**Kick-off: medical delivery drone**

A regional health service flies blood and tissue samples from outlying clinics to a central laboratory. The clinics have no runway, only a yard or a flat roof. We will build them an electric fixed-wing delivery drone that takes off and lands vertically.

**Volume and cost**
- 300 aircraft a year.
- Aim: €3,000 each for parts, bought units and assembly.

**What it must do**
- Carry 1.2 kg in an insulated sample box with at least 0.75 litre inside.
- Fly 100 km on one charge with the full payload.
- Run at 14.8 V, so that the operator's four-cell chargers serve its battery.

**Size and mass**
- 5.1 kg ready to fly, with battery and empty sample box.
- Span 2.6 m at most, to suit the shelters at the landing sites.
- It travels in an estate car, so no piece may be longer than 1.4 m once it is taken apart. One person packs and unpacks it without tools.

**Loads**
- 3.8 g in flight at full payload.
- Landings at 3 g.
- A sideways knock of 30 N at any point where it touches the ground.

**Environment**
- -10 to +30 °C, with rain showers and wet snow.
- The payload and battery are changed outdoors with gloves on.

**Service**
- Any drive or control unit must come out without cutting the airframe.

Layout, materials, processes and suppliers are open. Please report any target that you can't reach together with the choice that causes it, so that we can decide whether to pay for it.

---

Stations are in mm: X aft from the nose, Y to the right, Z up from the root chord.

## What hover and cruise ask for

A first parts estimate gives 7.3 kg at take-off, above what the brief's 5.1 kg plus payload implies. I size for 7.3 kg.

- **Hover:** 7.3 × 9.81 = 72 N. The centre of gravity is near X 412 and the rotors stand at X 0 and 876, so each front rotor carries 72 × 464/876/2 = 19 N.
- **Cruise:** the wing has about 0.86 m². At 17 m/s it needs a lift coefficient of 72/(177 Pa × 0.86) = 0.47, about half of what a reflexed wing reaches before it stalls.
- **Gust:** 3.8 g is 272 N of lift.

## Layout

| Choice | Taken | Weighed against it | Why it loses |
|---|---|---|---|
| Vertical flight | Four fixed lift rotors and a pusher | Tilting rotors | Each tilt joint would carry up to 32 N, and one jammed joint prevents landing |
| | | Tail-sitter | It turns the samples on end, and its cruise drive must also lift 72 N |
| Control | Tailless, two elevons | Separate tail | Needs longer booms behind the rear rotors, and more pieces |
| Wing | Two removable panels | One piece | 2.35 m won't go in the car |
| Skin | Ribbed pressed foam, 3.6 thick | The same foam, solid | 6.5 l × 150 g/l = 1.0 kg a panel; its two skins weigh 0.27 kg before webs |
| | | Steam-moulded bead foam | Lighter, but steam-chest tools for 300 sets work against the €3,000 |

The last row is the main trade-off. I have drawn the cheaper tools, and mass pays; the choice stays open until you answer the question under 5.1 kg below.

## Five propellers that miss each other

All five are 12 inch. The rear lift discs begin at X 724, 29 behind the trailing edge. The pusher's tip passes them with about 20 to spare. A 14 inch pusher would cut into them.

| | Needed | Available |
|---|---|---|
| Lift thrust | 19 N in hover | 32 N |
| Lift torque | 22 A × 14.8 V × 0.85 / 839 rad/s = 0.33 N m | 0.38 rated, 0.65 peak |
| Pusher torque | 0.45 N m at full throttle, 27 N | 0.35 rated, 0.5 peak |

Full pusher throttle is therefore for short bursts.

Each lift motor sits in a pod on a 20 × 20 × 1 carbon boom. At full thrust the rear overhang gives 32 N × 370 mm / 459 mm³ = 26 MPa, before bolt holes.

## Wings that come off by hand

Two 12/10 carbon tubes cross the body and slide into 14 mm sleeves. The sleeves reach 100 and 290 into each wing. A panel's lift acts near X 518, close to the rear spar at X 506, so that spar gets the long sleeve.

The worst bare section is at the body's side. Panel and module lift give about 40 N m there. If the rear tube took it all, 40,000/88 mm³ = 455 MPa, before the wing's own weight relieves it. The rear spar is therefore bought with mostly lengthwise fibres, and it still needs a load test.

Past the long sleeve, 44 N at 245 mm leaves 11 N m. A plywood rib hands it to two swept spars, each with a 6 mm tube below and a 6 × 1 carbon cap above. The front cap alone would see 11,000/28/6 = 65 MPa.

The spars carry the bending. A 2 mm pointed pin through two knuckles draws the wing home and stops it from sliding off. A servo contact closes as the wing goes on.

## Elevons

A servo arm of 16 drives a horn of 27, so ±40° at the servo gives about ±22° at the elevon. At 25 m/s, full dynamic pressure on the elevon gives 10 N × 26 mm = 0.26 N m at the hinge. The servo feels 0.26 × 16/27 = 0.15 N m, against 0.4 rated.

## Box, battery and balance

The sleeves leave 140 between them and the hatch mouth about 131 across, so the box is 130 × 124 × 96. It holds 110 × 104 × 76 = 0.87 l.

The 1.7 kg battery lies ahead of it in a cradle with six peg positions, 8 apart. Forty of travel shifts the balance by 1.7/7.3 × 40 = 9 mm.

Four magnet pairs of 11 N hold the hatch. At 25 m/s, full dynamic pressure over its 453 × 150 would lift it with 26 N, against their 44 N; the suction in a 3.8 g gust is still to be worked out before release. A raised catch gives a gloved finger the leverage to open it with about 21 N.

## Legs

Four splayed 12/10 carbon tubes keep the pusher's tip 37 off the ground. The front feet see 7.3 × 9.81 × 3 × 0.55/2 = 59 N each; I take 65 N. The knock bends a leg by 30 N × 156 mm, or 53 MPa; the landing, at 65 N × 64 mm, gives 47 MPa.

## Materials and processes at 300 a year

| Pieces | Material | Process | What it asks of the shape |
|---|---|---|---|
| Shells, hatch, covers, cores, wings, elevons, winglets | Foam | Press-moulded | Open halves, drafted webs |
| Ribs, firewall, trays, deck | Plywood | Laser-cut | Flat; the holes set spar pitch |
| Motor pods, 1,200 a year | PA6-GF30 | Injection-moulded | 2 mm walls, 1° draft, one slide for the boom collar |
| Saddles, feet, horns, lock bars and knobs, boom liners and grommets, servo frames, probe pylon, hatch catch, battery cradle, link rail | PA12 | Nylon powder printing | No draft, and no tool to pay for |
| Pod covers, motor plate | Aluminium 5052-H32 | Laser-cut, plate bent | Flat blanks |
| Servo covers, horn plates | ASA | Laser-cut | Flat |
| Sleeve strips; damping pad | Foam | Die-cut; laser-cut | Flat |
| Hinge tapes | Fabric | Laser-cut | Flat |
| Pushrods, lock pins | Stainless steel 304 | Cut wire | Straight |
| Power and link boards | FR4 | Etched, reflowed, varnished | |
| Booms, spars, sleeves, legs | Carbon fibre | Bought cut | Constant section |

The pods are the largest plastic piece that each aircraft needs four times, so they get the one injection mould. Motors, controllers, propellers, servos, battery and avionics are bought.

## Cables, hoses and water

Hover draws about 80 A. All five motors at full throttle draw 4 × 46 + 39 = 223 A for a moment, through a socket rated 150 A and 250 A for seconds. Lift leads pass the root ribs, enter each boom through one slot and run inside it to both pods. The probe's hoses lie free, so that they follow when it is drawn out.

A lip round the hatch mouth makes a gutter with four drain tubes. The pods drain, and the controllers are potted.

## Assembly and service

1. Bond firewall, probe pylon and the fitted trays into the lower shell, then the sleeves with their ribs.
2. Mount the electronics, lay the wiring and fit the pusher. Glue on the upper shell.
3. Push the cross spars through the body, slide on the finished lift modules and screw them from outboard.
4. Slide on the wings, pin them and fit the propellers.

The pusher draws out backwards with its controller after four screws and two plugs. A servo comes out with its cover once its pushrod is undone. Lift motors unscrew from below, but their leads are soldered.

## Check against the brief

| Target | Verdict |
|---|---|
| 300 a year | Not shown yet: the foam alone asks for 19 × 300 = 5,700 pressings, so press, printing and bonding hours have to be worked out with the suppliers |
| €3,000 | Not costed: the parts list must be priced and the assembly timed before we order moulds; pressed foam, flat laser-cut parts, tool-free nylon and repeated motors serve it |
| 1.2 kg, 0.75 l | Lift met, 4 × 32 = 128 N against 72 N. Volume met, 0.87 l. Samples as dense as water fill it at 0.87 kg |
| 100 km | Missed: (23 Ah × 0.9 − 3 Ah for hovering)/13 A × 61 km/h = 83 km; cruise current to be measured. The pack must grow to at least 29 Ah: at 7.7 kg that gives (29 Ah × 0.9 − 3.3 Ah)/13.8 A × 61 km/h = 101 km. That leaves no reserve, so the measured current, electronics included, and the pack's capacity at -10 °C set the final size. It adds at least 0.4 kg, and its room in the bay and the balance have to be worked out |
| 14.8 V | Met, 4 cells × 3.7 V |
| 5.1 kg ready to fly | Missed: about 6.1 kg estimated, to be weighed, and at least 6.5 kg with the larger pack; the dense foam and the battery for 100 km are the causes. All skins weigh 0.86 m² × 2 × 3.6 mm × 150 g/l = 0.93 kg before webs, so bead foam alone won't save the missing 1.4 kg; what it can save has to be worked out. Will you pay for steam-chest tools, and accept the mass that remains? |
| Span 2.6 m | Met, 2.35 m |
| Pieces under 1.4 m, packed without tools | Met; the rear spar is 1.236 m, and the body with its lift modules at most 1.38 m from blade tip to blade tip |
| 3.8 g | To be tested, the rear spar at the body first |
| 3 g landing, 30 N knock | Leg tubes hold, 53 MPa against some 500 for carbon tube; nylon saddles to be drop-tested and pushed sideways with 30 N at the foot |
| Weather | To be tested |
| Gloved handling | To be tested |
| Units out without cutting | Missed for the aerial: it lies under a glued front cover, and a removable fastening that fits the thin nose there has to be worked out. Met for the rest; lift motors, their controllers and the power board need a soldering iron |

## Open points

The model that follows still has the 23 Ah pack, the pressed skins and the glued front covers.

- **Battery:** holds up release, because the longest flights depend on it.
- **Skins and mass:** release waits for your answer on both; the first settles the moulds we order.
- **Front covers:** their moulds and the shells' wait for a fastening that lets the aerial out.
- **Hatch:** release waits for the sum that sets its magnets against the suction in a 3.8 g gust.

design.py (build123d, millimetres) builds the pieces and their assembly, and ends with product, the parts list, where each made piece names the folder of its shop programs. Its other words: bodies: what moves as one, the first standing still; joins: how the copies of a body hold; joints: a tree, each at 0 in the pose drawn; loops: pins that close a linkage; order: each copy with the way it comes from, and how far; show: about six seconds of the product at work; stands: false if it is held, hung or bolted down; carries: the load of its use; yearly: how many are made in a year; spec: the ratings, loads, sizes and flows of such a product; drives: what moves each axis; tools: tool points with their payload; balances: it walks, flies, swims or balances; harnesses: wires and cables with their ends, holds and runs, cut to length. Part 1 of 3:

FILE: design.py
"""Vertical take-off delivery drone: a foam flying wing with four lift rotors, a pusher and two elevons.

The airframe is drawn in aircraft axes: X aft from the nose, Y toward the right tip, Z up from the root chord."""
import functools
import math

from build123d import *


# ---- Skin
ROOT_LE, ROOT_TE = 250, 695
ROOT_HALF, ROOT_CAMBER, ROOT_FORE = 26.5, 6, 0.35  # reflexed section, 12% thick
EDGE, EDGE_X = 3, 676  # thickness of the trailing edges; behind that X the root section is too thin to split
BODY_Y, TAIL_X = 197, 782
# Y, leading edge, trailing edge, height, depth, taper of the tail, fullness of the nose, camber
BODY_ROWS = [
    (0, 0, 828, 72, 88, 0.55, 0.15, 0),
    (25, 5, 813, 71, 86, 0.55, 0.15, 0),
    (46, 18, 783, 69, 83, 0.57, 0.15, 0),
    (60, 34, 762, 67, 80, 0.6, 0.15, 0),
    (75, 58, 744, 64, 76, 0.63, 0.15, 0),
    (97, 102, 724, 58, 67, 0.7, 0.16, 0),
    (125, 166, 708, 45, 49, 0.82, 0.22, 2),
    (143, 200, 702, 36, 38, 0.9, 0.28, 4),
    (166, 231, 697, 30, 30, 0.97, 0.33, 5.5),
    (185, 246, 695, 27, 27, 1, ROOT_FORE, ROOT_CAMBER),
    (BODY_Y, ROOT_LE, ROOT_TE, ROOT_HALF, ROOT_HALF, 1, ROOT_FORE, ROOT_CAMBER),
]
WALL, WEB, SPAR_WEB, NOSE_LAND = 3.6, 3.4, 5.4, 7
DRAFT, WEB_DRAFT = 2, 1
PEG_D, PEG_H, PEG_PLAY, BOSS_D = 6, 5, 0.15, 14  # moulded pegs locate each pair of skins
SEAM = 0.6  # gap round hatch and covers

# ---- Lift modules
RIB = 3
BOOM, BOOM_WALL, BOOM_Y, BOOM_Z = 20, 1, 312, 10
CORE_Y = BODY_Y + 2 * RIB
LEG_Y = BOOM_Y + BOOM / 2
WING_Y = LEG_Y + 2 * RIB
FRONT_ROTOR_X, REAR_ROTOR_X = 0, 876
POD_LENGTH, POD_R, POD_END, POD_HALF, POD_WALL = 131, 24, 13, 12.5, 2
POD_SOCKET, POD_SEAT, POD_DECK = 93, 3, 2.5  # from the motor's axis to the boom's end; motor seat and its thickness
POD_COLLAR, POD_PIN_X, POD_DRAFT = 115, 123, 1
COVER_SCREWS = [(30, 17.6), (30, -17.6), (POD_PIN_X, 0)]
COVER_T = 1
POD_DRAINS, POD_DRAIN_D = (40, 85), 3
BOOM_X = FRONT_ROTOR_X + POD_SOCKET
BOOM_LENGTH = REAR_ROTOR_X - FRONT_ROTOR_X - 2 * POD_SOCKET
ESC, ESC_X, ESC_Z = (38, 22, 9), 66, 0
SPAR_XS, SPAR_Z, SPAR_D, SLEEVE_D = (352, 506), -7, 12, 14  # diameters
# The ribs' holes set the sleeves' pitch; the wider grooves in the foam are filled with glue
SLEEVE_BORE, SPAR_HOLE, SLEEVE_HOLE, SLEEVE_GROOVE = SPAR_D + 0.3, SPAR_D + 0.3, SLEEVE_D + 0.1, SLEEVE_D + 0.8
SLEEVE_LENGTHS = (100, 290)  # in the wing
SPAR_ENDS = [WING_Y + length - 0.2 for length in SLEEVE_LENGTHS]
STRIP_T = 4
SADDLE_LENGTH, SADDLE_WALL, SADDLE_LOW, SADDLE_HIGH = 33, 8, -14.6, 10
SADDLE_BODY = [(-16.5, -3), (-11, -7), (-16.5, -16), (-16.5, -18.5), (9, -18.5), (10, -8), (16.5, -3)]  # below the boom
BOLT_PITCH, BOLT_Z, BOLT_SPACER = 24, 5.5, 5
DUCT_X, DUCT_Z, DUCT = 430, 4, (50, 28)  # cable way through the wing root
BOOM_SLOT, GUARD_WALL, GUARD_PLAY = (50, 12), 1, 0.3  # cable slot, and the nylon guards in the boom
# Two screws hold a module to the body. With the wing off, screw and driver reach them through guide tubes
ROOT_BOLTS, GUIDE_D, TEE_NUT_D = [(385, -6), (472, -6)], 9, 5.4
CONTACT, CONTACT_Z = (20, 6, 5), -6  # servo connector in the wing joint
CORE_WEBS, CORE_PEGS = (322, 459, 570), [(290, 250), (596, 250)]
BOOM_BRIDGE = (288, 508)  # the foam over the boom ends where it is still 3 thick
RIB_WINDOWS = [(300, 5, 56, 28), (565, 0.5, 68, 16), (628, 0, 42, 7)]  # X, Z, length, width
COVER_SLOT, COVER_SLOTS, COVER_SLOT_PITCH = (50, 3), 4, 6
# It stands level. The pusher's tip stays 37 off the ground, and clears it up to 9 degrees nose-up
LEG_D, LEG_LENGTH, LEG_SPLAY = 12, 185, 25
LEG_SOCKET_D, LEG_SOCKET, LEG_CLAMP, LEG_EARS = 18, (10, 44), (12.4, 39), 10  # along the leg from the spar
FOOT, ANKLE_H, ANKLE_D = (46, 22, 2), 5, 15
KEEL_Z = -33
LOCK_X, LOCK, LOCK_Z, LOCK_WALL = 415, (96, 21, 14), -30, 1.2
LOCK_PIN_Y, LOCK_PIN_Z, LOCK_PIN_D, KNUCKLE, KNUCKLE_PITCH = 10, -25.5, 2, (12, 6), 52
LOCK_PIN_REACH, LOCK_PIN_POINT, LOCK_PIN_HEAD = 88, 0.7, (3.2, 1.2)
# Radius and distance from the keeper's rear face: the knob stops on that face, and two jaws snap into its neck
KNOB = [(1.9, 0), (2.5, 1.2), (2.5, 9), (2, 9.7), (2, 12.6), (4, 14), (3, 19), (3, 24), (4.5, 28), (4.5, 30)]
FORK_JAW = [(2.7, -0.6), (2.7, 8.9), (2.1, 9.7), (2.1, 10.4), (3, 12), (4.3, 12), (4.3, -0.6)]
TAP_PILOT, POD_PILOT = 1.7, 1.9  # for 2.2 mm tapping screws; wider in glass-filled nylon

# ---- Outer wings
TIP_Y, SWEEP = 1157, 28
TRAILING_EDGE = [(WING_Y, ROOT_TE), (380, 696), (436, 699), (528, 712), (628, 735), (740, 766), (1115, 868), (1170, 883)]
TIP_LE_Z, TIP_TE_Z = -12, -3  # washout
HINGE_ENDS = ((682, 628), (812, 1112))
ELEVON_GAP, ELEVON_BEVEL = 5, 30
TAPE_W, TAPE_T, TAPE_SLOPE = 16, 0.3, 6
HORN_AT, HORN_X, HORN_ARM, HORN_PAD, HORN_PITCH = 121, 17, 27, 16, 10  # along the hinge, aft of it, below it
HORN_TOP, HORN_SEAT, HORN_POST, PLATE_T = -2.6, -10.4, 5, 1.5
SERVO, SERVO_X, SERVO_Z, SERVO_ARM, SERVO_OFFSET = (30, 30, 10), -92, -13.5, 16, 7
SERVO_COVER, SERVO_COVER_AT = (52, 52), (SERVO_X - SERVO_OFFSET, -15)
SERVO_FRAME_H, SERVO_SCREWS, SERVO_SOCKET_X = 5.5, (45, 45), -16
# Half a turn of a clevis on the rod's M2 thread trims the elevon by 0.4 degrees
ROD_D, ROD_THREAD, ROD_START = 2, 14, 11
CLEVIS, CLEVIS_SLOT = (18, 7, 5), (7, 2.8)  # from its pin
# Each swept spar has a tube in the lower skin, a foam web, and a carbon cap under the upper skin
STIFFENERS, STIFFENER_D = (((356, 429.5), (700, 1080)), ((558, 338), (765, 1080))), 6
CAP, CAP_STARTS = (6, 1), (420, 338)
# A plywood rib at the end of each sleeve hands its load to both swept spars
EYE_D, INNER_RIB_ENDS = 20.6, (22, 16)
INNER_RIB_WINDOWS = [[(392, 4, 42, 20), (452, 4, 58, 20), (548, 1.5, 44, 12)], [(478, 1, 24, 14), (570, 0, 76, 12)]]
WING_PEGS = [(400, 372), (718, 1045)]
WING_RIBS, LEAD_NOTCH_X = (520, 810, 900, 990), 458  # the servo lead passes the first rib
PLUG_POCKET = (429, 391)  # right wing only
# Height, leading edge, trailing edge, thickness
WINGLET_ROWS = [(-28, 730, 872, 6), (-12, 690, 882, 12), (5, 694, 884, 13), (30, 716, 888, 12), (90, 764, 896, 10),
                (140, 808, 903, 8), (162, 840, 906, 6), (172, 876, 908, 4)]
WINGLET_CANT, TENON, TENON_AT = 4.5, (60, 6, 8), (765, -7)  # tenon

# ---- Body
HATCH_X, HATCH_HALF, HATCH_R, LEDGE_Z = (167, 620), 75, 58, 36
HATCH_MOUTH, HATCH_RIBS = [(191, 44), (222, 66), (599, 66)], (354, 504)  # half outline
# A lip round the mouth makes the ledge a gutter, which four tubes drain through the belly
LIP_W, LIP_H, GUTTER = 3.4, 6, 1.5
DRAINS, DRAIN_D = [(203, 62), (610, 66)], 5
HATCH_Z = LEDGE_Z + GUTTER
CATCH, CATCH_X, CATCH_CORNER = (77, 40, 2), 611, 9
CATCH_STEP, CATCH_RISE = (5, 14), 16  # its tail stands a finger's height off the skin
MAGNET_D, MAGNET_T = 8, 3  # 11 N a pair
MAGNETS = [(178, 16), (178, -16), (611, 40), (611, -40)]
# The rear covers lie over the receivers and the compass, so nylon screws hold them, from below
COVER_BOLTS, COVER_BOLT_Z, COVER_BUSH = [(553, 172), (618, 162)], -8, (8, 5)
BODY_PEGS = [(150, 106), (660, 92)]
FRONT_COVER = [(220, 143), (280, 143), (294, 215), (176, 215)]
REAR_COVER = [(543, 141), (740, 141), (740, 215), (541, 215)]
LIGHT, LIGHTS = (34, 23, 20), [(22, 17), (668, 49)]  # X and Z of their seats
BUTTON, BUTTON_AT = (12, 7), (52, 31)  # the safety button, at the nose and clear of all propellers
GRIP, GRIP_AT, GRIP_Z = (76, 26), (388, 50), -60
INLET, OUTLET = (74, 30, 24), (506, 20, 54)  # X, length, width
PROBE_X, PROBE_Y, PROBE_Z, PROBE_D = (91, 204), 28, -93, 6
PYLON_X, PYLON_W, PYLON_Z = (188, 244), 15, (-102, -70)
PROBE_SCREW_X = 196
HOSE_IN_X, HOSE_X = 230, 353  # where the hoses pass the belly and the tray
HOSE_WAY, HOSE_WAY_Z = (44, 22, 24), PYLON_Z[1] + WALL + 1  # their gap in the floor's webs spans the whole opening
CABIN_Z, TUB_Z = -30, -46  # levels of the trays
# Webs in the lower shell's right half: X and Y at each end, height
FLOOR_WEBS = [(102, 32, 494, 32, TUB_Z), (364, 96, 494, 96, TUB_Z), (106, 0, 106, 46, TUB_Z), (252, 0, 252, 106, TUB_Z),
              (312, 32, 312, 106, TUB_Z), (368, 0, 368, 104, TUB_Z), (488, 0, 488, 104, TUB_Z),
              (533, 0, 533, 72, CABIN_Z), (596, 0, 596, 72, CABIN_Z), (520, 68, 596, 68, CABIN_Z),
              *((x - 16, 124, x + 16, 124, 0) for x in SPAR_XS)]
TRAY_T = 2
CARGO_TRAY, AVIONICS_TRAY = [(102, 45), (248, 45), (248, 108), (494, 102)], [(519, 70), (600, 70)]  # half outlines
TRAY_WINDOWS = [(152, 0, 60, 50), (248, 0, 46, 50), (392, 0, 30, 96), (466, 0, 30, 96), (298, 78, 66, 30), (298, -82, 66, 26)]  # X, Y, size
BATTERY, BATTERY_X, BATTERY_STRAPS = (195, 76, 55), 220, (205, 290)
# The pack lies between the stops of a cradle, whose pegs drop into a row of holes: 40 of travel sets the balance
# within 10, near X 412, 8% of the mean chord ahead of the neutral point
CRADLE_T, CRADLE_STOP, CRADLE_PEG, CRADLE_PEG_D = 1.5, (2.5, 44, 16), (90, 12), 5
TRIM_PITCH, TRIM_STEPS = 8, range(-2, 4)
BOX, BOX_X = (130, 124, 96), 429  # as large as spars and hatch allow
STRAP_W, STRAP_T = 20, 1.2
# The pusher's controller lies on a tongue of the motor plate and comes out with the motor. Cooling air passes
# a bulkhead along its fins, then the firewall, and leaves beside the motor
FIREWALL, FIREWALL_T = [(15, -28), (31, -17), (36, 0), (31, 15), (14, 22)], 6  # half outlines
FIREWALL_WINDOW = [(15, -22.5), (15, -7), (29, -7), (29, 7), (15, 7), (15, 14)]
MOTOR_PLATE, MOTOR_PLATE_T, PLATE_SCREWS = (80, 40), 2, (43, 24)
TAIL_VENT, TAIL_VENT_PITCH, BULKHEAD_X, BULKHEAD_HALF = (11, 14), 47, 719, 44
TONGUE, TONGUE_Z, TONGUE_R, PUSHER_ESC_X = (68, 22), -20, 2, 733
SPACER_H, POST_STUD, POST_HOLE, BOARD_T = 8, 6, 3.2, 1.6  # electronics and their places
POWER_BOARD, POWER_AT, POWER_HOLES = (70, 130), (557, 0), (62, 122)
LINK_BOARD, LINK_AT, LINK_HOLES = (84, 50), (298, 73), (76, 42)
LINK_RAIL, LINK_RAIL_GRIP, LINK_RAIL_SCREWS = (52, 8.5, 12), 1.5, (44, 3.5)  # its screws: pitch, and distance from the board's edge
POWER_SOCKETS = {"J1": (-28.5, -41), "J2": (-15, 57), "J3": (5, 57), "J4": (-15, -57), "J5": (5, -57), "J6": (28, -44), "J7": (4, 45),
                 "J8": (4, -45), "J9": (29, -26), "J10": (29, -8), "J11": (29, 14), "J12": (-24, 44), "J13": (24, 45), "J14": (29, 31)}
WIRE_HOLE, WIRE_PITCH = 5.4, 13  # for the battery wires at J1
LINK_SOCKETS = {"J1": (38, 8), "J2": (37.5, -5), "J3": (-37, -9)}
AUTOPILOT, AUTOPILOT_X, PAD_T = (84, 44, 14), 539, 4
DECK_H, DECK_POSTS_X, DECK_HOLES = 20, 548, (44, 22)  # the autopilot's deck stands on the power board, in the hatch's mouth
# Socket: X, Y, pins (JST GH)
PORTS = {"power": (34, 11, 6), "pwm": (34, -8, 10), "safety": (22, 13, 4), "i2c": (8, -13, 4),
         "gps": (22, -12, 6), "rc": (10, 14, 3), "telem": (-2, 12, 6)}
GNSS, RADIO, RECEIVER_AT, RECEIVER_Z = (32, 32, 12), (36, 20, 9), (580, 170), -9
ANTENNA, ANTENNA_AT = (36, 14, 2), (272, 160)
SOCKET, SOCKET_AT, SOCKET_SCREWS, SOCKET_FOOT = (30, 16, 40), (312, -53), 42, 4  # upright in the hatch's mouth
AIRSPEED, AIRSPEED_AT = (16, 22, 14), (HOSE_X, -14)

# ---- Motors and propellers: diameter, length to the propeller's seat
LIFT_MOTOR, PUSH_MOTOR = (42, 33), (35, 34)  # standard 3514 and 2815 outrunners
MOTOR_HOLES = [(12.5, 0), (-12.5, 0), (0, 9.5), (0, -9.5)]  # M3 on the standard 19 x 25 cross
MOTOR_WASHER_T = 0.5
BASE_T, SHAFT_D, BEARING_D, BEARING_W = 5, 5, 11, 5  # 685 bearings
STUD_D, HUB_D, HUB_T, WASHER_T, DRIVER_T = 6, 16, 8, 1.6, 13  # standard M6 propeller seat
# Radius, chord, thickness of a 12 inch blade
BLADE = [(4, 9, 5), (18, 11, 4.6), (36, 20, 3.8), (58, 27, 3.2), (82, 29, 2.7), (106, 26, 2.2), (128, 20, 1.8), (144, 13, 1.4), (152, 6, 1)]
LIFT_PITCH, PUSH_PITCH = 114, 152  # 4.5 and 6 inch
# Rotor: X, side, sense seen from above, angle of the blades
ROTORS = {"front right": (FRONT_ROTOR_X, 1, 1, 98), "rear right": (REAR_ROTOR_X, 1, -1, 34),
          "rear left": (REAR_ROTOR_X, -1, 1, -36), "front left": (FRONT_ROTOR_X, -1, -1, 66)}

NOSE_HEIGHT = 64.6
HELD = Plane((0, 0, NOSE_HEIGHT), x_dir=(0, 0, 1), z_dir=(0, 1, 0)).location
ON_FLOOR = (Align.CENTER, Align.CENTER, Align.MIN)
HANGING = (Align.CENTER, Align.CENTER, Align.MAX)


# ---------------------------------------------------------------- Skin

def blend(rows, at):
    """A row between those of a table, on curves that never overshoot."""
    k = max(i for i in range(len(rows) - 1) if i == 0 or rows[i][0] <= at)
    step = rows[k + 1][0] - rows[k][0]
    t, out = (at - rows[k][0]) / step, []
    for c in range(1, len(rows[0])):
        rates = [(b[c] - a[c]) / (b[0] - a[0]) for a, b in zip(rows, rows[1:])]
        first = rates[0] if rows[0][0] else 0  # level on the centre line
        slopes = [first, *(2 * p * q / (p + q) if p * q > 0 else 0 for p, q in zip(rates, rates[1:])), rates[-1]]
        out.append((1 + 2 * t) * (1 - t) ** 2 * rows[k][c] + t * t * (3 - 2 * t) * rows[k + 1][c]
                   + step * t * (1 - t) * ((1 - t) * slopes[k] - t * slopes[k + 1]))
    return out


@functools.cache
def station(y):
    """The section at Y: a row as in BODY_ROWS, then the heights of its leading and trailing edge."""
    y = abs(y)
    if y <= WING_Y:
        return *blend(BODY_ROWS, min(y, BODY_Y)), 0, 0
    lead, trail = ROOT_LE + (y - WING_Y) * math.tan(math.radians(SWEEP)), blend(TRAILING_EDGE, y)[0]
    size, out = (trail - lead) / (ROOT_TE - ROOT_LE), (y - WING_Y) / (TIP_Y - WING_Y)
    return lead, trail, ROOT_HALF * size, ROOT_HALF * size, 1, ROOT_FORE, ROOT_CAMBER * size, TIP_LE_Z * out, TIP_TE_Z * out


def fullness(u, tail, fore):
    return math.sqrt(u) * (1 - u) ** tail * (1 - fore * u)


@functools.cache
def fullest(tail, fore):
    return max(fullness(k / 100, tail, fore) for k in range(20, 55))


def skin(x, y, side):
    """Height of the upper (side 1) or lower (side -1) skin."""
    lead, trail, high, deep, tail, fore, camber, z_lead, z_trail = station(y)
    u = min(max((x - lead) / (trail - lead), 0), 1)
    half = (high if side > 0 else deep) * fullness(u, tail, fore) / fullest(tail, fore)
    middle = z_lead + (z_trail - z_lead) * u + camber * 10.5 * u * (1 - u) * (0.75 - u)
    return middle + side * (half + u * EDGE / 2)


def lining(x, y, side, wall=WALL):
    """Height of the skin's inner face."""
    slopes = skin(x + 0.5, y, side) - skin(x - 0.5, y, side), skin(x, y + 0.5, side) - skin(x, y - 0.5, side)
    return skin(x, y, side) - side * wall * math.hypot(1, *slopes)


def chord_shares(steps):
    """Shares of the chord, close together at the nose, and their side: from the upper trailing edge round to the lower."""
    reach = 0.94 * math.pi
    return [((1 - math.cos(reach * k / steps)) / (1 - math.cos(reach)), 1 if k < 0 else -1) for k in range(-steps, steps + 1)]


def airfoil(y):
    lead, trail = station(y)[:2]
    return [(x := lead + (trail - lead) * u, skin(x, y, side)) for u, side in chord_shares(14)]


def closed_spline(points):
    curve = Edge.make_spline([Vector(p) for p in points], parameters=list(range(len(points))))
    return Wire([curve, Edge.make_line(points[-1], points[0])])


def lofted(y0, y1, count):
    ys = [y0 + (y1 - y0) * k / count for k in range(count + 1)]
    return Solid.make_loft([closed_spline([(x, y, z) for x, z in airfoil(y)]) for y in ys])


@functools.cache
def body_skin():
    with BuildPart() as body:
        add(lofted(-BODY_Y, BODY_Y, 30))
        split(bisect_by=Plane.YZ.offset(TAIL_X), keep=Keep.BOTTOM)
    return body.part


@functools.cache
def wing_skin():
    return lofted(WING_Y, TIP_Y + 10, 14)


def room_section(y, upper=WALL, lower=WALL):
    """The hollow at Y, between the solid leading and trailing edges."""
    lead, trail = station(y)[:2]
    front = lead + NOSE_LAND * math.hypot(1, (station(abs(y) + 4)[0] - lead) / 4)
    back = trail - 68 if y > LEG_Y else lead + 0.92 * (trail - lead)
    xs = [front + (back - front) * (k / 12 + 3 * (k / 12) ** 2) / 4 for k in range(13)]
    top, bottom = ([Vector(x, y, lining(x, y, side, wall)) for x in xs] for side, wall in ((1, upper), (-1, lower)))
    return Wire([Edge.make_spline(top, parameters=list(range(13))), Edge.make_line(top[-1], bottom[-1]),
                 Edge.make_spline(bottom[::-1], parameters=list(range(13))), Edge.make_line(bottom[0], top[0])])


@functools.cache
def body_room(upper=WALL, lower=WALL):
    return Solid.make_loft([room_section((BODY_Y + 1) * k / 15, upper, lower) for k in range(-15, 16)])


@functools.cache
def wing_room(upper=WALL, lower=WALL):
    return Solid.make_loft([room_section(WING_Y - 0.5 + (TIP_Y - 12 - WING_Y) * k / 14, upper, lower) for k in range(15)])


def both_sides(half):
    return [*half, *((x, -y) for x, y in reversed(half))]


def oblong(x, y, length, width):
    return [(x + i * length / 2, y + j * width / 2) for i, j in ((-1, -1), (1, -1), (1, 1), (-1, 1))]


def pocket(outline, mouth, floor, radius=3, draft=DRAFT, grow=0):
    """A drafted hollow along Z, with that outline at its mouth."""
    with BuildPart() as hollow:
        with BuildSketch(Plane.XY.offset(mouth)) as plan:
            Polygon(*outline, align=None)
            fillet(plan.vertices(), radius)
            if grow:
                offset(amount=grow)
        face = plan.sketch.face()
        face = face if face.normal_at().Z * (floor - mouth) > 0 else -face
        extrude(face, amount=abs(floor - mouth), taper=draft)
    return hollow.part


def block(place, length, width, height, align=ON_FLOOR):
    with BuildPart() as box:
        with Locations(place):
            Box(length, width, height, align=align)
    return box.part


def web(x0, y0, x1, y1, top, reach=-60, thick=WEB):
    """An upright wall between two points. From its free edge at that height it thickens toward the skin, below or above."""
    run, root = Vector(x1 - x0, y1 - y0), thick / 2 + abs(reach) * math.tan(math.radians(WEB_DRAFT))
    with BuildPart() as wall:
        with BuildSketch(Plane((x0, y0, top), x_dir=Vector(0, 0, 1).cross(run), z_dir=run)):
            Polygon((thick / 2, 0), (-thick / 2, 0), (-root, reach), (root, reach), align=None)
        extrude(amount=run.length, dir=run.normalized())
    return wall.part


def boss(x, y, z, reach, diameter=BOSS_D, draft=DRAFT):
    """A round boss that thickens from its face at z toward the skin, below or above."""
    with BuildPart() as post:
        with Locations(Plane((x, y, z), z_dir=(0, 0, reach))):
            Cone(diameter / 2, diameter / 2 + abs(reach) * math.tan(math.radians(draft)), abs(reach), align=ON_FLOOR)
    return post.part


def peg(x, y, z, way, play=0):
    """A tapered peg that points up or down from the face at z; with play, its socket."""
    height = PEG_H + 4 * play
    return boss(x, y, z + way * height, -way * (height + 1.5), PEG_D + 2 * play)


def skin_pegs(places, play=0):
    return [peg(x, y, lining(x, y, 1), -1, play) for x, y in places]


def peg_bosses(places):
    return [boss(x, y, skin(x, y, 1), -60) for x, y in places]


def trimmed(shapes, room):
    """What lies inside the room of those ribs and bosses."""
    with BuildPart() as frame:
        add(shapes)
        add(room, mode=Mode.INTERSECT)
    return frame.part


def pin(place, diameter, height):
    with BuildPart() as round_bar:
        with Locations(place):
            Cylinder(diameter / 2, height, align=ON_FLOOR)
    return round_bar.part


def channel(start, end, width, side, reach=22):
    """A round-bottomed groove along a line, open toward that side."""
    run = Vector(end) - Vector(start)
    across = Plane(start, x_dir=Vector(0, 0, side).cross(run), z_dir=run)
    r, flare = width / 2, reach * math.tan(math.radians(1))
    with BuildPart() as groove:
        with BuildSketch(across):
            with BuildLine():
                ThreePointArc((-r, 0), (0, -r), (r, 0))
                Polyline((r, 0), (r + flare, reach), (-r - flare, reach), (-r, 0))
            make_face()
        extrude(amount=run.length)
    return groove.part


def mirrored(shape):
    return shape.mirror(Plane.XZ)


# Frames on the right wing. HINGE: y along the hinge, x aft. LINKAGE: the same at the horn.
HINGE_POINTS = [Vector(x, y, skin(x, y, 1) - 0.6) for x, y in HINGE_ENDS]
HINGE_WAY = (HINGE_POINTS[1] - HINGE_POINTS[0]).normalized()
HINGE_LENGTH = (HINGE_POINTS[1] - HINGE_POINTS[0]).length
HINGE_AFT = HINGE_WAY.cross(Vector(0, 0, 1)).normalized()
HINGE = Plane(HINGE_POINTS[0], x_dir=HINGE_AFT, z_dir=HINGE_AFT.cross(HINGE_WAY)).location
LINKAGE = HINGE * Pos(0, HORN_AT, 0)
TAPE = HINGE * Pos(0, HINGE_LENGTH / 2, 0) * Rot(0, TAPE_SLOPE, 0)
WINGLET = Pos(0, TIP_Y, 0) * Rot(-WINGLET_CANT, 0, 0)
CATCH_SEAT = Pos(CATCH_X, 0, skin(CATCH_X, 0, 1) - 2.6) * Rot(0, 7, 0)


def stiffener_ends(line):
    return [Vector(x, y, skin(x, y, -1) + STIFFENER_D - 1.5) for x, y in line]


def spar_x(line, y):
    (x0, y0), (x1, y1) = line
    return x0 + (x1 - x0) * (y - y0) / (y1 - y0)


@functools.cache
def cap_seat(k):
    """The frame of a swept spar's upper cap, and in it the line of the skin that the cap is bonded to."""
    line, start = STIFFENERS[k], CAP_STARTS[k]
    ys = [start + (line[1][1] - start) * i / 12 for i in range(13)]
    points = [Vector(spar_x(line, y), y, lining(spar_x(line, y), y, 1) - 0.05) for y in ys]
    run, (x, y, _) = points[-1] - points[0], points[6]
    frame = Plane(points[0], x_dir=run, z_dir=Vector(2, 0, lining(x + 1, y, 1) - lining(x - 1, y, 1)).cross(run))
    return frame.location, [(p.X, p.Z) for p in map(frame.to_local_coords, points)]


def spar_cap(k, grow=0):
    """A flat carbon strip; grown, the rebate that it lies in."""
    upper, lower = ([(x, z + rise) for x, z in cap_seat(k)[1]] for rise in (3 * grow, -CAP[1]))
    with BuildPart() as cap:
        with BuildSketch(Plane.XZ):
            add(between_curves(upper, lower))
        extrude(amount=CAP[0] / 2 + grow, both=True)
    return cap.part


def between_curves(upper, lower):
    with BuildSketch() as band:
        with BuildLine():
            Spline(*lower)
            Line(lower[-1], upper[-1])
            Spline(*upper[::-1])
            Line(upper[0], lower[0])
        make_face()
    return band.sketch


# ---------------------------------------------------------------- Body

def left_and_right(half):
    return [*half, *((-y, z) for y, z in reversed(half))]


def tail_duct():
    """The firewall's seat and the air's way to it, half in each shell."""
    seat = Plane.YZ.offset(TAIL_X - FIREWALL_T)
    with BuildPart() as duct:
        with BuildSketch(seat):
            Polygon(*left_and_right(FIREWALL), align=None)
        extrude(amount=FIREWALL_T + 2)
        with BuildSketch(seat):
            Polygon(*left_and_right(FIREWALL_WINDOW), align=None)
        extrude(amount=-40)
        with Locations((TAIL_X - FIREWALL_T - 1.5, 0, 0)):  # room for the screws' tips
            Box(3, PLATE_SCREWS[0] + 5, PLATE_SCREWS[1] + 5)
    return duct.part


def belly_hollows(grow=0):
    """Finger grips and the groove for the probe's pylon; grown, the bosses that they lie in."""
    return [*(pocket(oblong(GRIP_AT[0], s * GRIP_AT[1], GRIP[0] + 2 * grow, GRIP[1] + 2 * grow), -92, GRIP_Z + grow, 11 + grow, 5) for s in (1, -1)),
            pocket(oblong(sum(PYLON_X) / 2, PROBE_Y, PYLON_X[1] - PYLON_X[0] + 1 + 2 * grow, PYLON_W + 1 + 2 * grow), -90, PYLON_Z[1] + grow, 7 + grow, 1)]


@functools.cache
def lower_shell_frame():
    """Webs under the trays, cradles for the sleeves, the tail's bulkhead, pads and bosses."""
    webs = [web(x0, s * y0 if y0 else -y1, x1, s * y1, top) for x0, y0, x1, y1, top in FLOOR_WEBS for s in ((1, -1) if y0 else (1,))]
    pads = [block((RECEIVER_AT[0], s * RECEIVER_AT[1], RECEIVER_Z), 28, 18, 30, HANGING) for s in (1, -1)]
    room = body_room(WALL, WALL / 2)
    bosses = trimmed([*(boss(x, y, 0, -45) for x, y in BODY_PEGS + COVER_BOLTS), *(peg(x, y, 0, 1) for x, y in BODY_PEGS)], room)
    with BuildPart() as frame:
        add(trimmed([*webs, web(BULKHEAD_X, -BULKHEAD_HALF, BULKHEAD_X, BULKHEAD_HALF, 0), *pads, block((*ANTENNA_AT, -1), 24, 10, 30, HANGING),
                     *belly_hollows(WALL)], room))
        add([bosses, mirrored(bosses)])
    return frame.part


@functools.cache
def lower_shell_hollows():
    """What is hollowed from inside, and what from outside."""
    (half, sill), bed = FIREWALL_WINDOW[0], SPAR_Z + (SLEEVE_GROOVE - SLEEVE_HOLE) / 2
    inside = [tail_duct(), block((BULKHEAD_X, 0, sill), 10, 2 * half, 1 - sill),
              *(channel((x, -140, bed), (x, 140, bed), SLEEVE_GROOVE, 1, 8) for x in SPAR_XS),
              *(block((EDGE_X + 30, s * (REAR_COVER[0][1] + 40), -12), 60, 80, 13) for s in (1, -1)),
              *(block((x, 0, TUB_Z - 2), STRAP_W + 4, 80, 3) for x in (*BATTERY_STRAPS, BOX_X)),
              block((HOSE_IN_X + 8, PROBE_Y - 2, HOSE_WAY_Z), *HOSE_WAY)]  # way for the hoses
    outside = [
        *belly_hollows(),
        pocket(oblong(INLET[0], 0, *INLET[1:]), -68, -36, 9),
        pocket(oblong(OUTLET[0], 0, *OUTLET[1:]), -90, -68, 7),
        pocket(oblong(HOSE_IN_X, PROBE_Y, 20, 12), PYLON_Z[1] - 1, HOSE_WAY_Z + 1, 5),
        *(hole for x, y in both_sides(COVER_BOLTS) for hole in (pin((x, y, COVER_BOLT_Z - 14), 6.6, 14), pin((x, y, COVER_BOLT_Z - 1), 3.4, 2 - COVER_BOLT_Z))),
        *(pin((x, y, skin(x, y, -1) - 3), DRAIN_D + 0.1, 10) for x, y in both_sides(DRAINS)),
    ]
    return inside, outside


def half_shell(keep, frame, hollows):
    with BuildPart() as shell:
        add(body_skin())
        split(bisect_by=Plane.XY, keep=keep)
        add(body_room(), mode=Mode.SUBTRACT)
        add(frame)
        for hollow in hollows[0] + hollows[1]:
            add(hollow, mode=Mode.SUBTRACT)
    return shell.part


def make_lower_shell():
    return half_shell(Keep.BOTTOM, lower_shell_frame(), lower_shell_hollows())


def hatch_prism(inset, drop=0, draft=DRAFT):
    """The hatch's outline, rising from its ledge."""
    with BuildPart() as prism:
        with BuildSketch(Plane.XY.offset(LEDGE_Z + 44)) as plan:
            with Locations((sum(HATCH_X) / 2, 0)):
                Rectangle(HATCH_X[1] - HATCH_X[0] + 2 - 2 * inset, 2 * (HATCH_HALF + 1 - inset))
            fillet(plan.vertices().group_by(Axis.X)[0], HATCH_R - inset)
            fillet(plan.vertices().group_by(Axis.X)[-1], 10 - inset)
        extrude(-plan.sketch.face(), amount=44 + drop, taper=draft)
    return prism.part


def cover_prism(outline, side, inset):
    """A corner cover's outline, through the body."""
    with BuildPart() as prism:
        with BuildSketch(Plane.XY.offset(-10)) as plan:
            Polygon(*((x, side * y) for x, y in outline[::side]), align=None)
            fillet(plan.vertices(), 18)
            if inset:
                offset(amount=-inset)
        extrude(amount=56)
    return prism.part


def catch_land():
    return block(CATCH_SEAT * Pos(-CATCH[0] / 6, 0, 0), CATCH[0] * 2 / 3 + 1, CATCH[1] + 1, 8)


def catch_backing():
    return block(CATCH_SEAT * Pos(0, 0, -WALL), CATCH[0] + 8, CATCH[1] + 8, 12)


def light_seats(grow=0, draft=DRAFT):
    """Recesses for both lights and the safety button."""
    x, z = BUTTON_AT
    return [boss(x, 0, z - grow, 24, BUTTON[0] + 4 + 2 * grow, draft or -WEB_DRAFT),
            *(pocket(oblong(x, 0, LIGHT[0] + 3 + 2 * grow, LIGHT[1] + 3 + 2 * grow), z + 24, z - grow, 10 + grow, draft) for x, z in LIGHTS)]


def hatch_well():
    """The hatch's recess, in which the lip and the magnets' pads stay standing."""
    with BuildPart() as well:
        add(hatch_prism(0))
        add(pocket(both_sides(HATCH_MOUTH), LEDGE_Z - 1, LEDGE_Z + LIP_H, 6, grow=LIP_W), mode=Mode.SUBTRACT)
        add([boss(x, y, HATCH_Z, -3) for x, y in MAGNETS], mode=Mode.SUBTRACT)
    return well.part


@functools.cache
def upper_shell_frame():
    """The hatch's coaming, and bosses under magnets, button and lights."""
    bosses = [boss(x, y, HATCH_Z - MAGNET_T - WALL, 5) for x, y in MAGNETS]
    return trimmed([hatch_prism(-WALL, WALL, 0), *bosses, *light_seats(WALL, 0)], body_room(WALL / 2, WALL))


@functools.cache
def upper_shell_hollows():
    """What is hollowed from inside, and what from outside."""
    outside = [
        hatch_well(),
        pocket(both_sides(HATCH_MOUTH), LEDGE_Z + LIP_H + 1, LEDGE_Z - 8, 6),
        *(cover_prism(outline, s, 0) for outline in (FRONT_COVER, REAR_COVER) for s in (1, -1)),
        *(pin((x, y, HATCH_Z - MAGNET_T), MAGNET_D + 0.1, MAGNET_T + 1) for x, y in MAGNETS),
        *light_seats(),
        *(pin((x + 6, 0, z - 8), 8, 9) for x, z in LIGHTS),
        pin((BUTTON_AT[0], 0, BUTTON_AT[1] - 8), 6, 9),
        *(pin((x, y, LEDGE_Z - 6), DRAIN_D + 0.1, 7) for x, y in both_sides(DRAINS)),
    ]
    return [tail_duct(), *(peg(x, y, 0, 1, PEG_PLAY) for x, y in both_sides(BODY_PEGS))], outside


def make_upper_shell():
    return half_shell(Keep.TOP, upper_shell_frame(), upper_shell_hollows())


@functools.cache
def hatch_hollows():
    """The room inside the hatch's rim, and the magnets' seats."""
    with BuildPart() as room:
        add(pocket(both_sides(HATCH_MOUTH), LEDGE_Z - 1, 80, 6, 0, LIP_W + SEAM))
        add(body_room(), mode=Mode.INTERSECT)
        add([catch_backing(), *(web(x, -80, x, 80, LEDGE_Z + LIP_H, 40) for x in HATCH_RIBS)], mode=Mode.SUBTRACT)
    return [room.part, *(pin((x, y, HATCH_Z - 1), MAGNET_D + 0.1, MAGNET_T + 1) for x, y in MAGNETS)]


def make_hatch():
    with BuildPart() as hatch:
        add(body_skin())
        add(hatch_prism(SEAM, -GUTTER), mode=Mode.INTERSECT)
        for hollow in [catch_land(), *hatch_hollows()]:
            add(hollow, mode=Mode.SUBTRACT)
    return hatch.part


def cover_form(outline):
    with BuildPart() as form:
        add(body_skin())
        add(cover_prism(outline, 1, SEAM), mode=Mode.INTERSECT)
        add(block((0, 0, 0), 2 * (EDGE_X + SEAM), 500, 20, HANGING), mode=Mode.SUBTRACT)
    return form.part


def cover_seats(bolts):
    """Bosses under a cover that unscrews, and the seats of their threaded bushes."""
    return ([trimmed([boss(x, y, 0, 30, BOSS_D + 1)], body_room(WALL / 2, WALL)) for x, y in bolts],
            [pin((x, y, -1), COVER_BUSH[0] + 0.1, COVER_BUSH[1] + 1) for x, y in bolts])


def corner_cover(outline, bolts=()):
    with BuildPart() as cover:
        add(cover_form(outline))
        add(body_room(), mode=Mode.SUBTRACT)
        for post, seat in zip(*cover_seats(bolts)):
            add(post)
            add(seat, mode=Mode.SUBTRACT)
    return cover.part


def make_right_front_cover():
    return corner_cover(FRONT_COVER)


def make_left_front_cover():
    return mirrored(make_right_front_cover())


def make_right_rear_cover():
    return corner_cover(REAR_COVER, COVER_BOLTS)


def make_left_rear_cover():
    return mirrored(make_right_rear_cover())


# ---------------------------------------------------------------- Wings

def root_section():
    with BuildSketch() as outline:
        add(Face(closed_spline([(x, z, 0) for x, z in airfoil(WING_Y)])))
    return outline.sketch


def core_blank():
    """The straight wing section of a lift module."""
    with BuildPart() as blank:
        with BuildSketch(Plane.XZ.offset(-LEG_Y)):
            add(root_section())
        extrude(amount=LEG_Y - CORE_Y)
    return blank.part


def core_room(lower=WALL):
    return Solid.extrude(Face(room_section(CORE_Y - 1, WALL, lower)), (0, LEG_Y - CORE_Y + 2, 0))


def core_frame():
    """Webs, which step down under the boom, cradles for the guide tubes, and the pegs' bosses."""
    with BuildPart() as frame:
        add(trimmed([*(web(x, CORE_Y, x, LEG_Y, skin(x, CORE_Y, 1)) for x in CORE_WEBS), *peg_bosses(CORE_PEGS),
                     *(web(x - 9, CORE_Y + 12, x + 9, CORE_Y + 12, z + 2) for x, z in ROOT_BOLTS)], core_room(WALL / 2)))
        add(block((DUCT_X, LEG_Y, BOOM_Z - BOOM / 2), BOOM_LENGTH, 2 * BOOM, 2 * BOOM), mode=Mode.SUBTRACT)
    return frame.part


def core_edge(stop):
    """The underside of the trailing edge, out to that Y. It goes with the upper half, and ends beside the boom."""
    return block((EDGE_X + 15, stop - 65, 0), 30, 130, 10, HANGING)


def core_top_frame():
    return [trimmed([core_edge(LEG_Y - BOOM)], core_blank()), *skin_pegs(CORE_PEGS)]


def core_hollows():
    """What is hollowed from inside, and what from outside: ways for the wing lock and the legs."""
    inside = [*(block((x, LEG_Y - BOOM - SADDLE_WALL / 2, SADDLE_LOW - 0.1), SADDLE_LENGTH + 0.2, SADDLE_WALL, 16) for x in SPAR_XS),
              *(channel((x, CORE_Y + 6, z), (x, CORE_Y + 18, z), GUIDE_D + 0.1, 1, 8) for x, z in ROOT_BOLTS), *skin_pegs(CORE_PEGS, PEG_PLAY)]
    outside = [core_edge(LEG_Y + 1), block((LOCK_X, LEG_Y + 1 - LOCK[1] / 2, LOCK_Z), LOCK[0] + 0.4, LOCK[1] + 2, LOCK[2]),
               *(block((x + 3.7 * fore, BOOM_Y + 0.8, LOCK_Z), 27.4, BOOM + 2, 18) for x, fore in zip(SPAR_XS, (-1, 1)))]
    return inside, outside


def core_top_hollows():
    """The boom's way: bridged by foam where the section is deep enough, open before and behind."""
    (start, stop), y, low = BOOM_BRIDGE, BOOM_Y + 0.5, BOOM_Z - BOOM / 2
    return ([block(((start + stop) / 2, y, low), stop - start, BOOM + 1, BOOM)],
            [block(((a + b) / 2, y, low), b - a, BOOM + 1, 2 * BOOM) for a, b in ((ROOT_LE - 5, start), (stop, ROOT_TE + 5))])


def half_core(keep, frame, hollows):
    with BuildPart() as core:
        add(core_blank())
        split(bisect_by=Plane.XY, keep=keep)
        add(core_room(), mode=Mode.SUBTRACT)
        add(frame)
        for hollow in hollows[0] + hollows[1]:
            add(hollow, mode=Mode.SUBTRACT)
    return core.part


def make_right_core():
    return half_core(Keep.BOTTOM, core_frame(), core_hollows())


def make_right_core_top():
    return half_core(Keep.TOP, core_top_frame(), core_top_hollows())


def make_left_core_top():
    return mirrored(make_right_core_top())


def make_left_core():
    return mirrored(make_right_core())


def elevon_prism(bevel, start, inset):
    """All that lies behind the hinge, between the elevon's ends."""
    lean = math.tan(math.radians(bevel))
    y0, y1 = HINGE_ENDS[0][1] + inset, HINGE_ENDS[1][1] - inset
    with BuildPart() as prism:
        with BuildSketch(Plane(HINGE * Pos(0, -40, 0) * Rot(90, 0, 0))):
            Polygon((start, 5), (start, -1), (start + 24 * lean, -25), (90, -25), (90, 5), align=None)
        extrude(amount=HINGE_LENGTH + 80, dir=HINGE_WAY)
        add(block((760, (y0 + y1) / 2, -60), 400, y1 - y0, 120), mode=Mode.INTERSECT)
    return prism.part


def tape_land():
    return block(TAPE, TAPE_W + 1, HINGE_LENGTH + 4, 4)


def tip_waste():
    """What lies outboard of the winglet's inner face, but for the tenon."""
    with BuildPart() as waste:
        add(block(WINGLET * Pos(790, 15, -40), 260, 30, 80))
        add(block(WINGLET * Pos(TENON_AT[0], 0, TENON_AT[1]), TENON[0], 2 * TENON[1], TENON[2], Align.CENTER), mode=Mode.SUBTRACT)
    return waste.part


@functools.cache
def wing_blank():
    with BuildPart() as wing:
        add(wing_skin())
        for waste in (tip_waste(), elevon_prism(0, -0.5, -ELEVON_GAP / 2), tape_land()):
            add(waste, mode=Mode.SUBTRACT)
    return wing.part


def wing_underside():
    """All that lies below the joint of the wing's two skins, which follows the washout."""
    ends = []
    for y in (WING_Y - 70, TIP_Y + 70):
        out = (y - WING_Y) / (TIP_Y - WING_Y)
        lead, trail = (root + (tip - root) * out for root, tip in zip(station(WING_Y)[:2], station(TIP_Y)[:2]))
        z_lead, z_trail = (TIP_LE_Z + 1) * out, TIP_TE_Z * out
        ends.append(Wire.make_polygon([(x, y, z) for x, z in (
            (100, z_lead), (lead + 4, z_lead), (trail - 45, z_trail), (1000, z_trail), (1000, -120), (100, -120))]))
    return Solid.make_loft(ends, ruled=True)


def wing_pockets(side, grow=0):
    """Grooves and pockets in the underside, drawn on the right; grown, the bosses that they lie in."""
    under, more, bed = SERVO_Z - SERVO[2] / 2, 2 * grow, SPAR_Z - (SLEEVE_GROOVE - SLEEVE_HOLE) / 2
    pockets = [channel((x, WING_Y - 2 * (not grow), bed), (x, WING_Y + length + grow, bed), SLEEVE_GROOVE + more, -1)
               for x, length in zip(SPAR_XS, SLEEVE_LENGTHS)]
    for a, b in map(stiffener_ends, STIFFENERS):
        past = (b - a).normalized() * (4 + grow)
        pockets.append(channel(a - past, b + past, STIFFENER_D + 0.1 + more, -1, 14))
    for middle, length, width, depth in ((SERVO_COVER_AT, SERVO_COVER[0] + 1.5, SERVO_COVER[1] + 1.5, SERVO_FRAME_H),
                                         ((SERVO_X - 4, -16), SERVO[0] + 10, SERVO[1] + 12, SERVO[2])):
        pockets.append(LINKAGE * pocket(oblong(*middle, length + more, width + more), under - 10, under + depth + grow, 2 + grow))
    if side > 0:
        pockets.append(pocket(oblong(*PLUG_POCKET, 36 + more, 20 + more), -28, -12 + grow, 8 + grow))
    return pockets


@functools.cache
def wing_frame(side):
    """Bosses, shear webs over the tubes, and ribs; they stand on the lower skin and carry the upper."""
    spars = [*STIFFENERS, *(((x, WING_Y), (x, WING_Y + length)) for x, length in zip(SPAR_XS, SLEEVE_LENGTHS))]
    webs = [*(web(spar_x((a, b), a[1] - 3), a[1] - 3, *b, skin(*a, 1), thick=SPAR_WEB) for a, b in spars),
            *(web(station(y)[0] + 12, y, station(y)[1] - 72, y, station(y)[2] + 2) for y in WING_RIBS)]
    with BuildPart() as frame:
        add(trimmed([*wing_pockets(side, WALL), *webs, *peg_bosses(WING_PEGS)], wing_room(WALL, WALL / 2)))
        for length in (0, *SLEEVE_LENGTHS):  # places of the plywood ribs
            add(block((500, WING_Y + length - RIB / 2, -30), 500, RIB + 0.1 * bool(length), 80), mode=Mode.SUBTRACT)
        for k in (0, 1):
            add(cap_seat(k)[0] * spar_cap(k, 1), mode=Mode.SUBTRACT)
    return frame.part


def wing_hollows(side):
    """What is hollowed from inside (the servo lead's way), and what from outside."""
    lead_out = LINKAGE * Pos(SERVO_X + SERVO_SOCKET_X, -SERVO[1] - 12, SERVO_Z - SERVO[2] / 2 + WALL)
    return ([block((LEAD_NOTCH_X, WING_RIBS[0], -8), 24, 10, 50), block(lead_out, 9, 16, 20), *skin_pegs(WING_PEGS, PEG_PLAY)],
            [*wing_pockets(side), block((LOCK_X, WING_Y + LOCK[1] / 2 - 1, LOCK_Z), LOCK[0] + 0.4, LOCK[1] + 2, LOCK[2] + 1)])


@functools.cache
def lower_wing(side):
    inside, outside = wing_hollows(side)
    with BuildPart() as wing:
        add(wing_blank())
        add(wing_underside(), mode=Mode.INTERSECT)
        add(wing_room(), mode=Mode.SUBTRACT)
        add(wing_frame(side))
        for hollow in inside + outside:
            add(hollow, mode=Mode.SUBTRACT)
    return wing.part


def make_right_wing():
    return lower_wing(1)


def make_left_wing():
    return mirrored(lower_wing(-1))


@functools.cache
def make_right_wing_top():
    with BuildPart() as top:
        add(wing_blank())
        add(wing_underside(), mode=Mode.SUBTRACT)
        add(wing_room(), mode=Mode.SUBTRACT)
        add(skin_pegs(WING_PEGS))
    return top.part


def make_left_wing_top():
    return mirrored(make_right_wing_top())


@functools.cache
def make_right_elevon():
    with BuildPart() as elevon:
        add(wing_skin())
        add(elevon_prism(ELEVON_BEVEL, 0.5, ELEVON_GAP / 2), mode=Mode.INTERSECT)
        add(tape_land(), mode=Mode.SUBTRACT)
        with Locations(LINKAGE * Pos(HORN_X, 0, HORN_TOP)):
            Box(HORN_PAD + 0.6, HORN_PAD + 0.6, 6, align=ON_FLOOR, mode=Mode.SUBTRACT)
            with GridLocations(HORN_PITCH, HORN_PITCH, 2, 2):
                Cylinder(HORN_POST / 2 + 0.15, 30, mode=Mode.SUBTRACT)
        with Locations(LINKAGE * Pos(HORN_X - 3, 0, HORN_SEAT)):
            Box(HORN_PAD + 6.6, HORN_PAD + 0.6, 8, align=HANGING, mode=Mode.SUBTRACT)
    return elevon.part


def make_left_elevon():
    return mirrored(make_right_elevon())


@functools.cache
def winglet_skin():
    """A symmetric fin; the winglet is its outboard half."""
    low, high, sections = WINGLET_ROWS[0][0], WINGLET_ROWS[-1][0], []
    for k in range(21):
        z = low + (high - low) * (1 - math.cos(math.pi * (0.1 + 0.04 * k)) / math.cos(0.1 * math.pi)) / 2
        lead, trail, thick = blend(WINGLET_ROWS, z)
        sections.append(closed_spline([(lead + (trail - lead) * u, side * ((thick - 1) * 2.6 * math.sqrt(u) * (1 - u) + u * (EDGE + 0.5)) - 0.5, z)
                                       for u, side in chord_shares(10)]))
    return Solid.make_loft(sections)


def mortise():
    return block((TENON_AT[0], 0, TENON_AT[1]), TENON[0] + 0.4, 2 * TENON[1] + 0.6, TENON[2] + 0.4, Align.CENTER)


def make_right_winglet():
    with BuildPart() as winglet:
        add(winglet_skin())
        add(block((800, 15, -40), 300, 30, 240), mode=Mode.INTERSECT)
        add(mortise(), mode=Mode.SUBTRACT)
    return winglet.part


def make_left_winglet():
    return mirrored(make_right_winglet())


# ---------------------------------------------------------------- Ribs, booms and pods

def rib_blank(hole, windows=RIB_WINDOWS):
    """The root section with its spar holes and lightening holes."""
    with BuildSketch() as blank:
        add(root_section())
        with Locations(*((x, SPAR_Z) for x in SPAR_XS)):
            Circle(hole / 2, mode=Mode.SUBTRACT)
        for x, z, length, width in windows:
            with Locations((x, z)):
                SlotOverall(length, width, mode=Mode.SUBTRACT)
    return blank.sketch


def boom_bolts():
    return [(x + s * BOLT_PITCH / 2, BOLT_Z) for x in SPAR_XS for s in (-1, 1)]


def joint_rib(spar_hole, bolt_hole):
    """A rib of the joint between body and lift module."""
    with BuildPart() as rib:
        with BuildSketch():
            add(rib_blank(spar_hole))
            with Locations((DUCT_X, DUCT_Z)):
                RectangleRounded(*DUCT, 5, mode=Mode.SUBTRACT)
            with Locations(*ROOT_BOLTS):
                Circle(bolt_hole / 2, mode=Mode.SUBTRACT)
        extrude(amount=RIB)
    return rib.part

def make_body_rib():
    return joint_rib(SLEEVE_HOLE, TEE_NUT_D + 0.1)


def make_root_rib():
    return joint_rib(SPAR_HOLE, 4.5)


def lock_rib(blank, *holes):
    """A rib of the wing joint. The lock's knuckles pass its keel, so that the two bars hold both ribs between them."""
    with BuildPart() as rib:
        with BuildSketch():
            with Locations((LOCK_X, KEEL_Z)):
                RectangleRounded(LOCK[0], 22, 5, align=(Align.CENTER, Align.MIN))
            add(blank)
            with Locations((DUCT_X, CONTACT_Z)):
                SlotOverall(CONTACT[0] + 0.1, CONTACT[1] + 0.1, mode=Mode.SUBTRACT)
            for places, size in holes:
                with Locations(*places):
                    Circle(size / 2, mode=Mode.SUBTRACT)
            with Locations((LOCK_X, LOCK_PIN_Z)), GridLocations(KNUCKLE_PITCH, 0, 2, 1):
                Rectangle(KNUCKLE[0] + 0.8, KNUCKLE[1] + 0.8, mode=Mode.SUBTRACT)
        extrude(amount=RIB)
    return rib.part


def make_wing_rib():
    """The wing's root, with room for the heads of the boom's bolts."""
    return lock_rib(rib_blank(SLEEVE_HOLE), (boom_bolts(), 7))


def make_leg_rib():
    """The module's outer rib, bolted to the boom and the legs' saddles."""
    return lock_rib(rib_blank(SPAR_HOLE, windows=[]), (boom_bolts(), 3.4), (ROOT_BOLTS, GUIDE_D + 0.1))


def inner_rib(k):
    """Holds the end of a sleeve in an eye, and the tubes and caps of both swept spars in notches."""
    y = WING_Y + SLEEVE_LENGTHS[k] - RIB / 2
    spars = [spar_x(line, y) for line in STIFFENERS]
    front, back = spars[0] - INNER_RIB_ENDS[0], spars[1] + INNER_RIB_ENDS[1]
    xs = [front + (back - front) * i / 16 for i in range(17)]
    with BuildPart() as rib:
        with BuildSketch():
            add(between_curves(*([(x, side * min(side * lining(x, y + s * RIB / 2, side) for s in (1, -1))) for x in xs] for side in (1, -1))))
            with Locations((SPAR_XS[k], SPAR_Z)):
                Circle(EYE_D / 2)
                Circle(SLEEVE_HOLE / 2, mode=Mode.SUBTRACT)
            for x in SPAR_XS[k + 1:]:  # the longer sleeve passes
                SlotCenterPoint((x, SPAR_Z - 10), (x, SPAR_Z), SLEEVE_HOLE, mode=Mode.SUBTRACT)
            for x, line in zip(spars, STIFFENERS):
                slope = math.degrees(math.atan2(lining(x + 1, y, 1) - lining(x - 1, y, 1), 2))
                with Locations((x, lining(x, y, 1))):
                    Rectangle(CAP[0] + 3, 2 * CAP[1] + 0.6, rotation=slope, mode=Mode.SUBTRACT)
                root, tip = stiffener_ends(line)
                if root.Y < y:
                    with Locations((x, root.Z + (tip.Z - root.Z) * (y - root.Y) / (tip.Y - root.Y) + STIFFENER_D / 2 + 0.05)):
                        RectangleRounded(STIFFENER_D + 2.6, 12, 2.5, align=(Align.CENTER, Align.MAX), mode=Mode.SUBTRACT)
            for x, z, length, width in INNER_RIB_WINDOWS[k]:
                with Locations((x, z)):
                    SlotOverall(length, width, mode=Mode.SUBTRACT)
        extrude(amount=RIB)
    return rib.part


def make_inner_sleeve_rib():
    return inner_rib(0)


def make_outer_sleeve_rib():
    return inner_rib(1)


def make_right_boom():
    """Square tube, from its front end. The cable slot, in one wall only, faces -y."""
    with BuildPart() as boom:
        with BuildSketch(Plane.YZ):
            Rectangle(BOOM, BOOM)
            Rectangle(BOOM - 2 * BOOM_WALL, BOOM - 2 * BOOM_WALL, mode=Mode.SUBTRACT)
        extrude(amount=BOOM_LENGTH)
        with BuildSketch(Plane.XZ):
            with Locations((DUCT_X - BOOM_X, 0)):
                SlotOverall(*BOOM_SLOT)
        extrude(amount=BOOM, mode=Mode.SUBTRACT)
        with BuildSketch(Plane.XZ):
            with Locations(*((x - BOOM_X, z - BOOM_Z) for x, z in boom_bolts())):
                Circle(1.6)
        extrude(amount=BOOM, both=True, mode=Mode.SUBTRACT)
        with BuildSketch(Plane.XZ):  # the spacers pass the outboard wall
            with Locations(*((x - BOOM_X, z - BOOM_Z) for x, z in boom_bolts())):
                Circle(BOLT_SPACER / 2 + 0.05)
        extrude(amount=-BOOM, mode=Mode.SUBTRACT)
        with Locations((POD_PIN_X - POD_SOCKET, 0, 0), (BOOM_LENGTH - POD_PIN_X + POD_SOCKET, 0, 0)):
            Cylinder(1.15, 2 * BOOM, mode=Mode.SUBTRACT)  # the pods' screws pass as shear pins
    return boom.part


def make_left_boom():
    return mirrored(make_right_boom())


def make_boom_grommet():
    """Keeps the lift leads off the edge of the boom's slot."""
    with BuildPart() as grommet:
        with BuildSketch():
            SlotOverall(*(size + 4 for size in BOOM_SLOT))
        extrude(amount=-GUARD_WALL)
        with BuildSketch():
            SlotOverall(*(size - GUARD_PLAY for size in BOOM_SLOT))
        extrude(amount=BOOM_WALL + GUARD_WALL)
        with BuildSketch():
            SlotOverall(*(size - GUARD_PLAY - 2 * GUARD_WALL for size in BOOM_SLOT))
        extrude(amount=3, both=True, mode=Mode.SUBTRACT)
        ends = grommet.faces().sort_by(Axis.Z)
        fillet([edge for face in (ends[0], ends[-1]) for edge in face.inner_wires()[0].edges()], 0.5)
    return grommet.part


def make_boom_liner():
    """Lines the boom's sawn end and buries the tips of the pod's screws, clear of the leads."""
    size, screw_x = BOOM - 2 * BOOM_WALL - GUARD_PLAY, POD_PIN_X - POD_SOCKET
    with BuildPart() as liner:
        with BuildSketch(Plane.YZ):
            RectangleRounded(size, size, 3)
            RectangleRounded(size - 2 * GUARD_WALL, size - 2 * GUARD_WALL, 2, mode=Mode.SUBTRACT)
        extrude(amount=screw_x + 4)
        chamfer(liner.faces().sort_by(Axis.X)[-1].outer_wire().edges(), 0.4)
        with Locations((screw_x, 0, size / 2 - 1.8), (screw_x, 0, 1.8 - size / 2)):
            Cylinder(2.6, 2.8)
            Hole(TAP_PILOT / 2)
        with Locations((screw_x, 0, 0)):  # the upper screw ends just past the boom's wall
            Cylinder(1.2, BOOM, align=ON_FLOOR, mode=Mode.SUBTRACT)
    return liner.part


LEG_WAY = Rot(0, LEG_SPLAY - 180, 0)  # z runs down a front leg


def make_saddle():
    """Ties the boom to a cross spar, and clamps a leg in a slit socket under both. Its face y = 0 lies on the leg rib."""
    seat, cheek, (floor, mouth) = BOOM_Z - BOOM / 2, Plane.XZ.offset(BOOM), LEG_SOCKET
    with BuildPart() as saddle:
        with BuildSketch(Plane.XZ):
            Polygon((SADDLE_LENGTH / 2, seat), (-SADDLE_LENGTH / 2, seat), *SADDLE_BODY, align=None)
        extrude(amount=BOOM)
        with BuildSketch(cheek):
            with Locations((0, (SADDLE_LOW + SADDLE_HIGH) / 2)):
                RectangleRounded(SADDLE_LENGTH, SADDLE_HIGH - SADDLE_LOW + 0.1, 4)
        extrude(amount=3)
        with BuildSketch(cheek):
            with Locations((0, BOLT_Z)), GridLocations(BOLT_PITCH, 0, 2, 1):
                Circle(4.2)
        extrude(amount=SADDLE_WALL)
        with Locations(Pos(0, -BOOM / 2, SPAR_Z) * LEG_WAY):
            Cylinder(LEG_SOCKET_D / 2, mouth, align=ON_FLOOR)
            with Locations((LEG_CLAMP[0] - 1.5, 0, LEG_CLAMP[1])):  # ears
                Box(11, LEG_EARS, 2 * (mouth - LEG_CLAMP[1]))
                Box(14, 1.2, 28, mode=Mode.SUBTRACT)
            with Locations((LEG_CLAMP[0], 0, LEG_CLAMP[1])):
                Cylinder(1.7, LEG_EARS, rotation=(90, 0, 0), mode=Mode.SUBTRACT)
            with Locations((0, 0, floor)):
                Cylinder(LEG_D / 2 + 0.05, mouth, align=ON_FLOOR, mode=Mode.SUBTRACT)
            with Locations((0, 0, mouth)):
                Cone(LEG_D / 2 - 0.4, LEG_D / 2 + 0.6, 1, align=HANGING, mode=Mode.SUBTRACT)
        with BuildSketch(Plane.XZ):
            with Locations((0, SPAR_Z)):
                Circle(SPAR_HOLE / 2)
            with Locations((0, BOLT_Z)), GridLocations(BOLT_PITCH, 0, 2, 1):
                Circle(2)  # M3 heat-set inserts
        extrude(amount=BOOM + SADDLE_WALL, mode=Mode.SUBTRACT)
        chamfer(saddle.edges().filter_by(GeomType.CIRCLE).filter_by(lambda e: abs(e.radius - SPAR_HOLE / 2) < 0.01).sort_by(Axis.Y)[0], 0.5)
    return saddle.part


def make_mirrored_saddle():
    return make_saddle().mirror(Plane.YZ)


def make_foot():
    """A ribbed sole, about the lower end of a front leg."""
    sole = Plane.XY.offset(-ANKLE_H)
    with BuildPart() as foot:
        with Locations(Rot(0, LEG_SPLAY, 0)):
            Cylinder(ANKLE_D / 2, 26)
        split(bisect_by=sole)
        with BuildSketch(sole):
            SlotOverall(*FOOT[:2])
        extrude(amount=FOOT[2])
        with BuildSketch(Plane.XZ):
            Polygon((1 - FOOT[0] / 2, 1 - ANKLE_H), (FOOT[0] / 2 - 1, 1 - ANKLE_H), (4, 9), align=None)
        extrude(amount=1.2, both=True)
        with Locations(Rot(0, LEG_SPLAY, 0)):
            Cylinder(LEG_D / 2 + 0.1, 20, align=ON_FLOOR, mode=Mode.SUBTRACT)
            with Locations((0, 0, 13)):
                Cone(LEG_D / 2 - 0.5, LEG_D / 2 + 0.5, 1, align=HANGING, mode=Mode.SUBTRACT)
    return foot.part
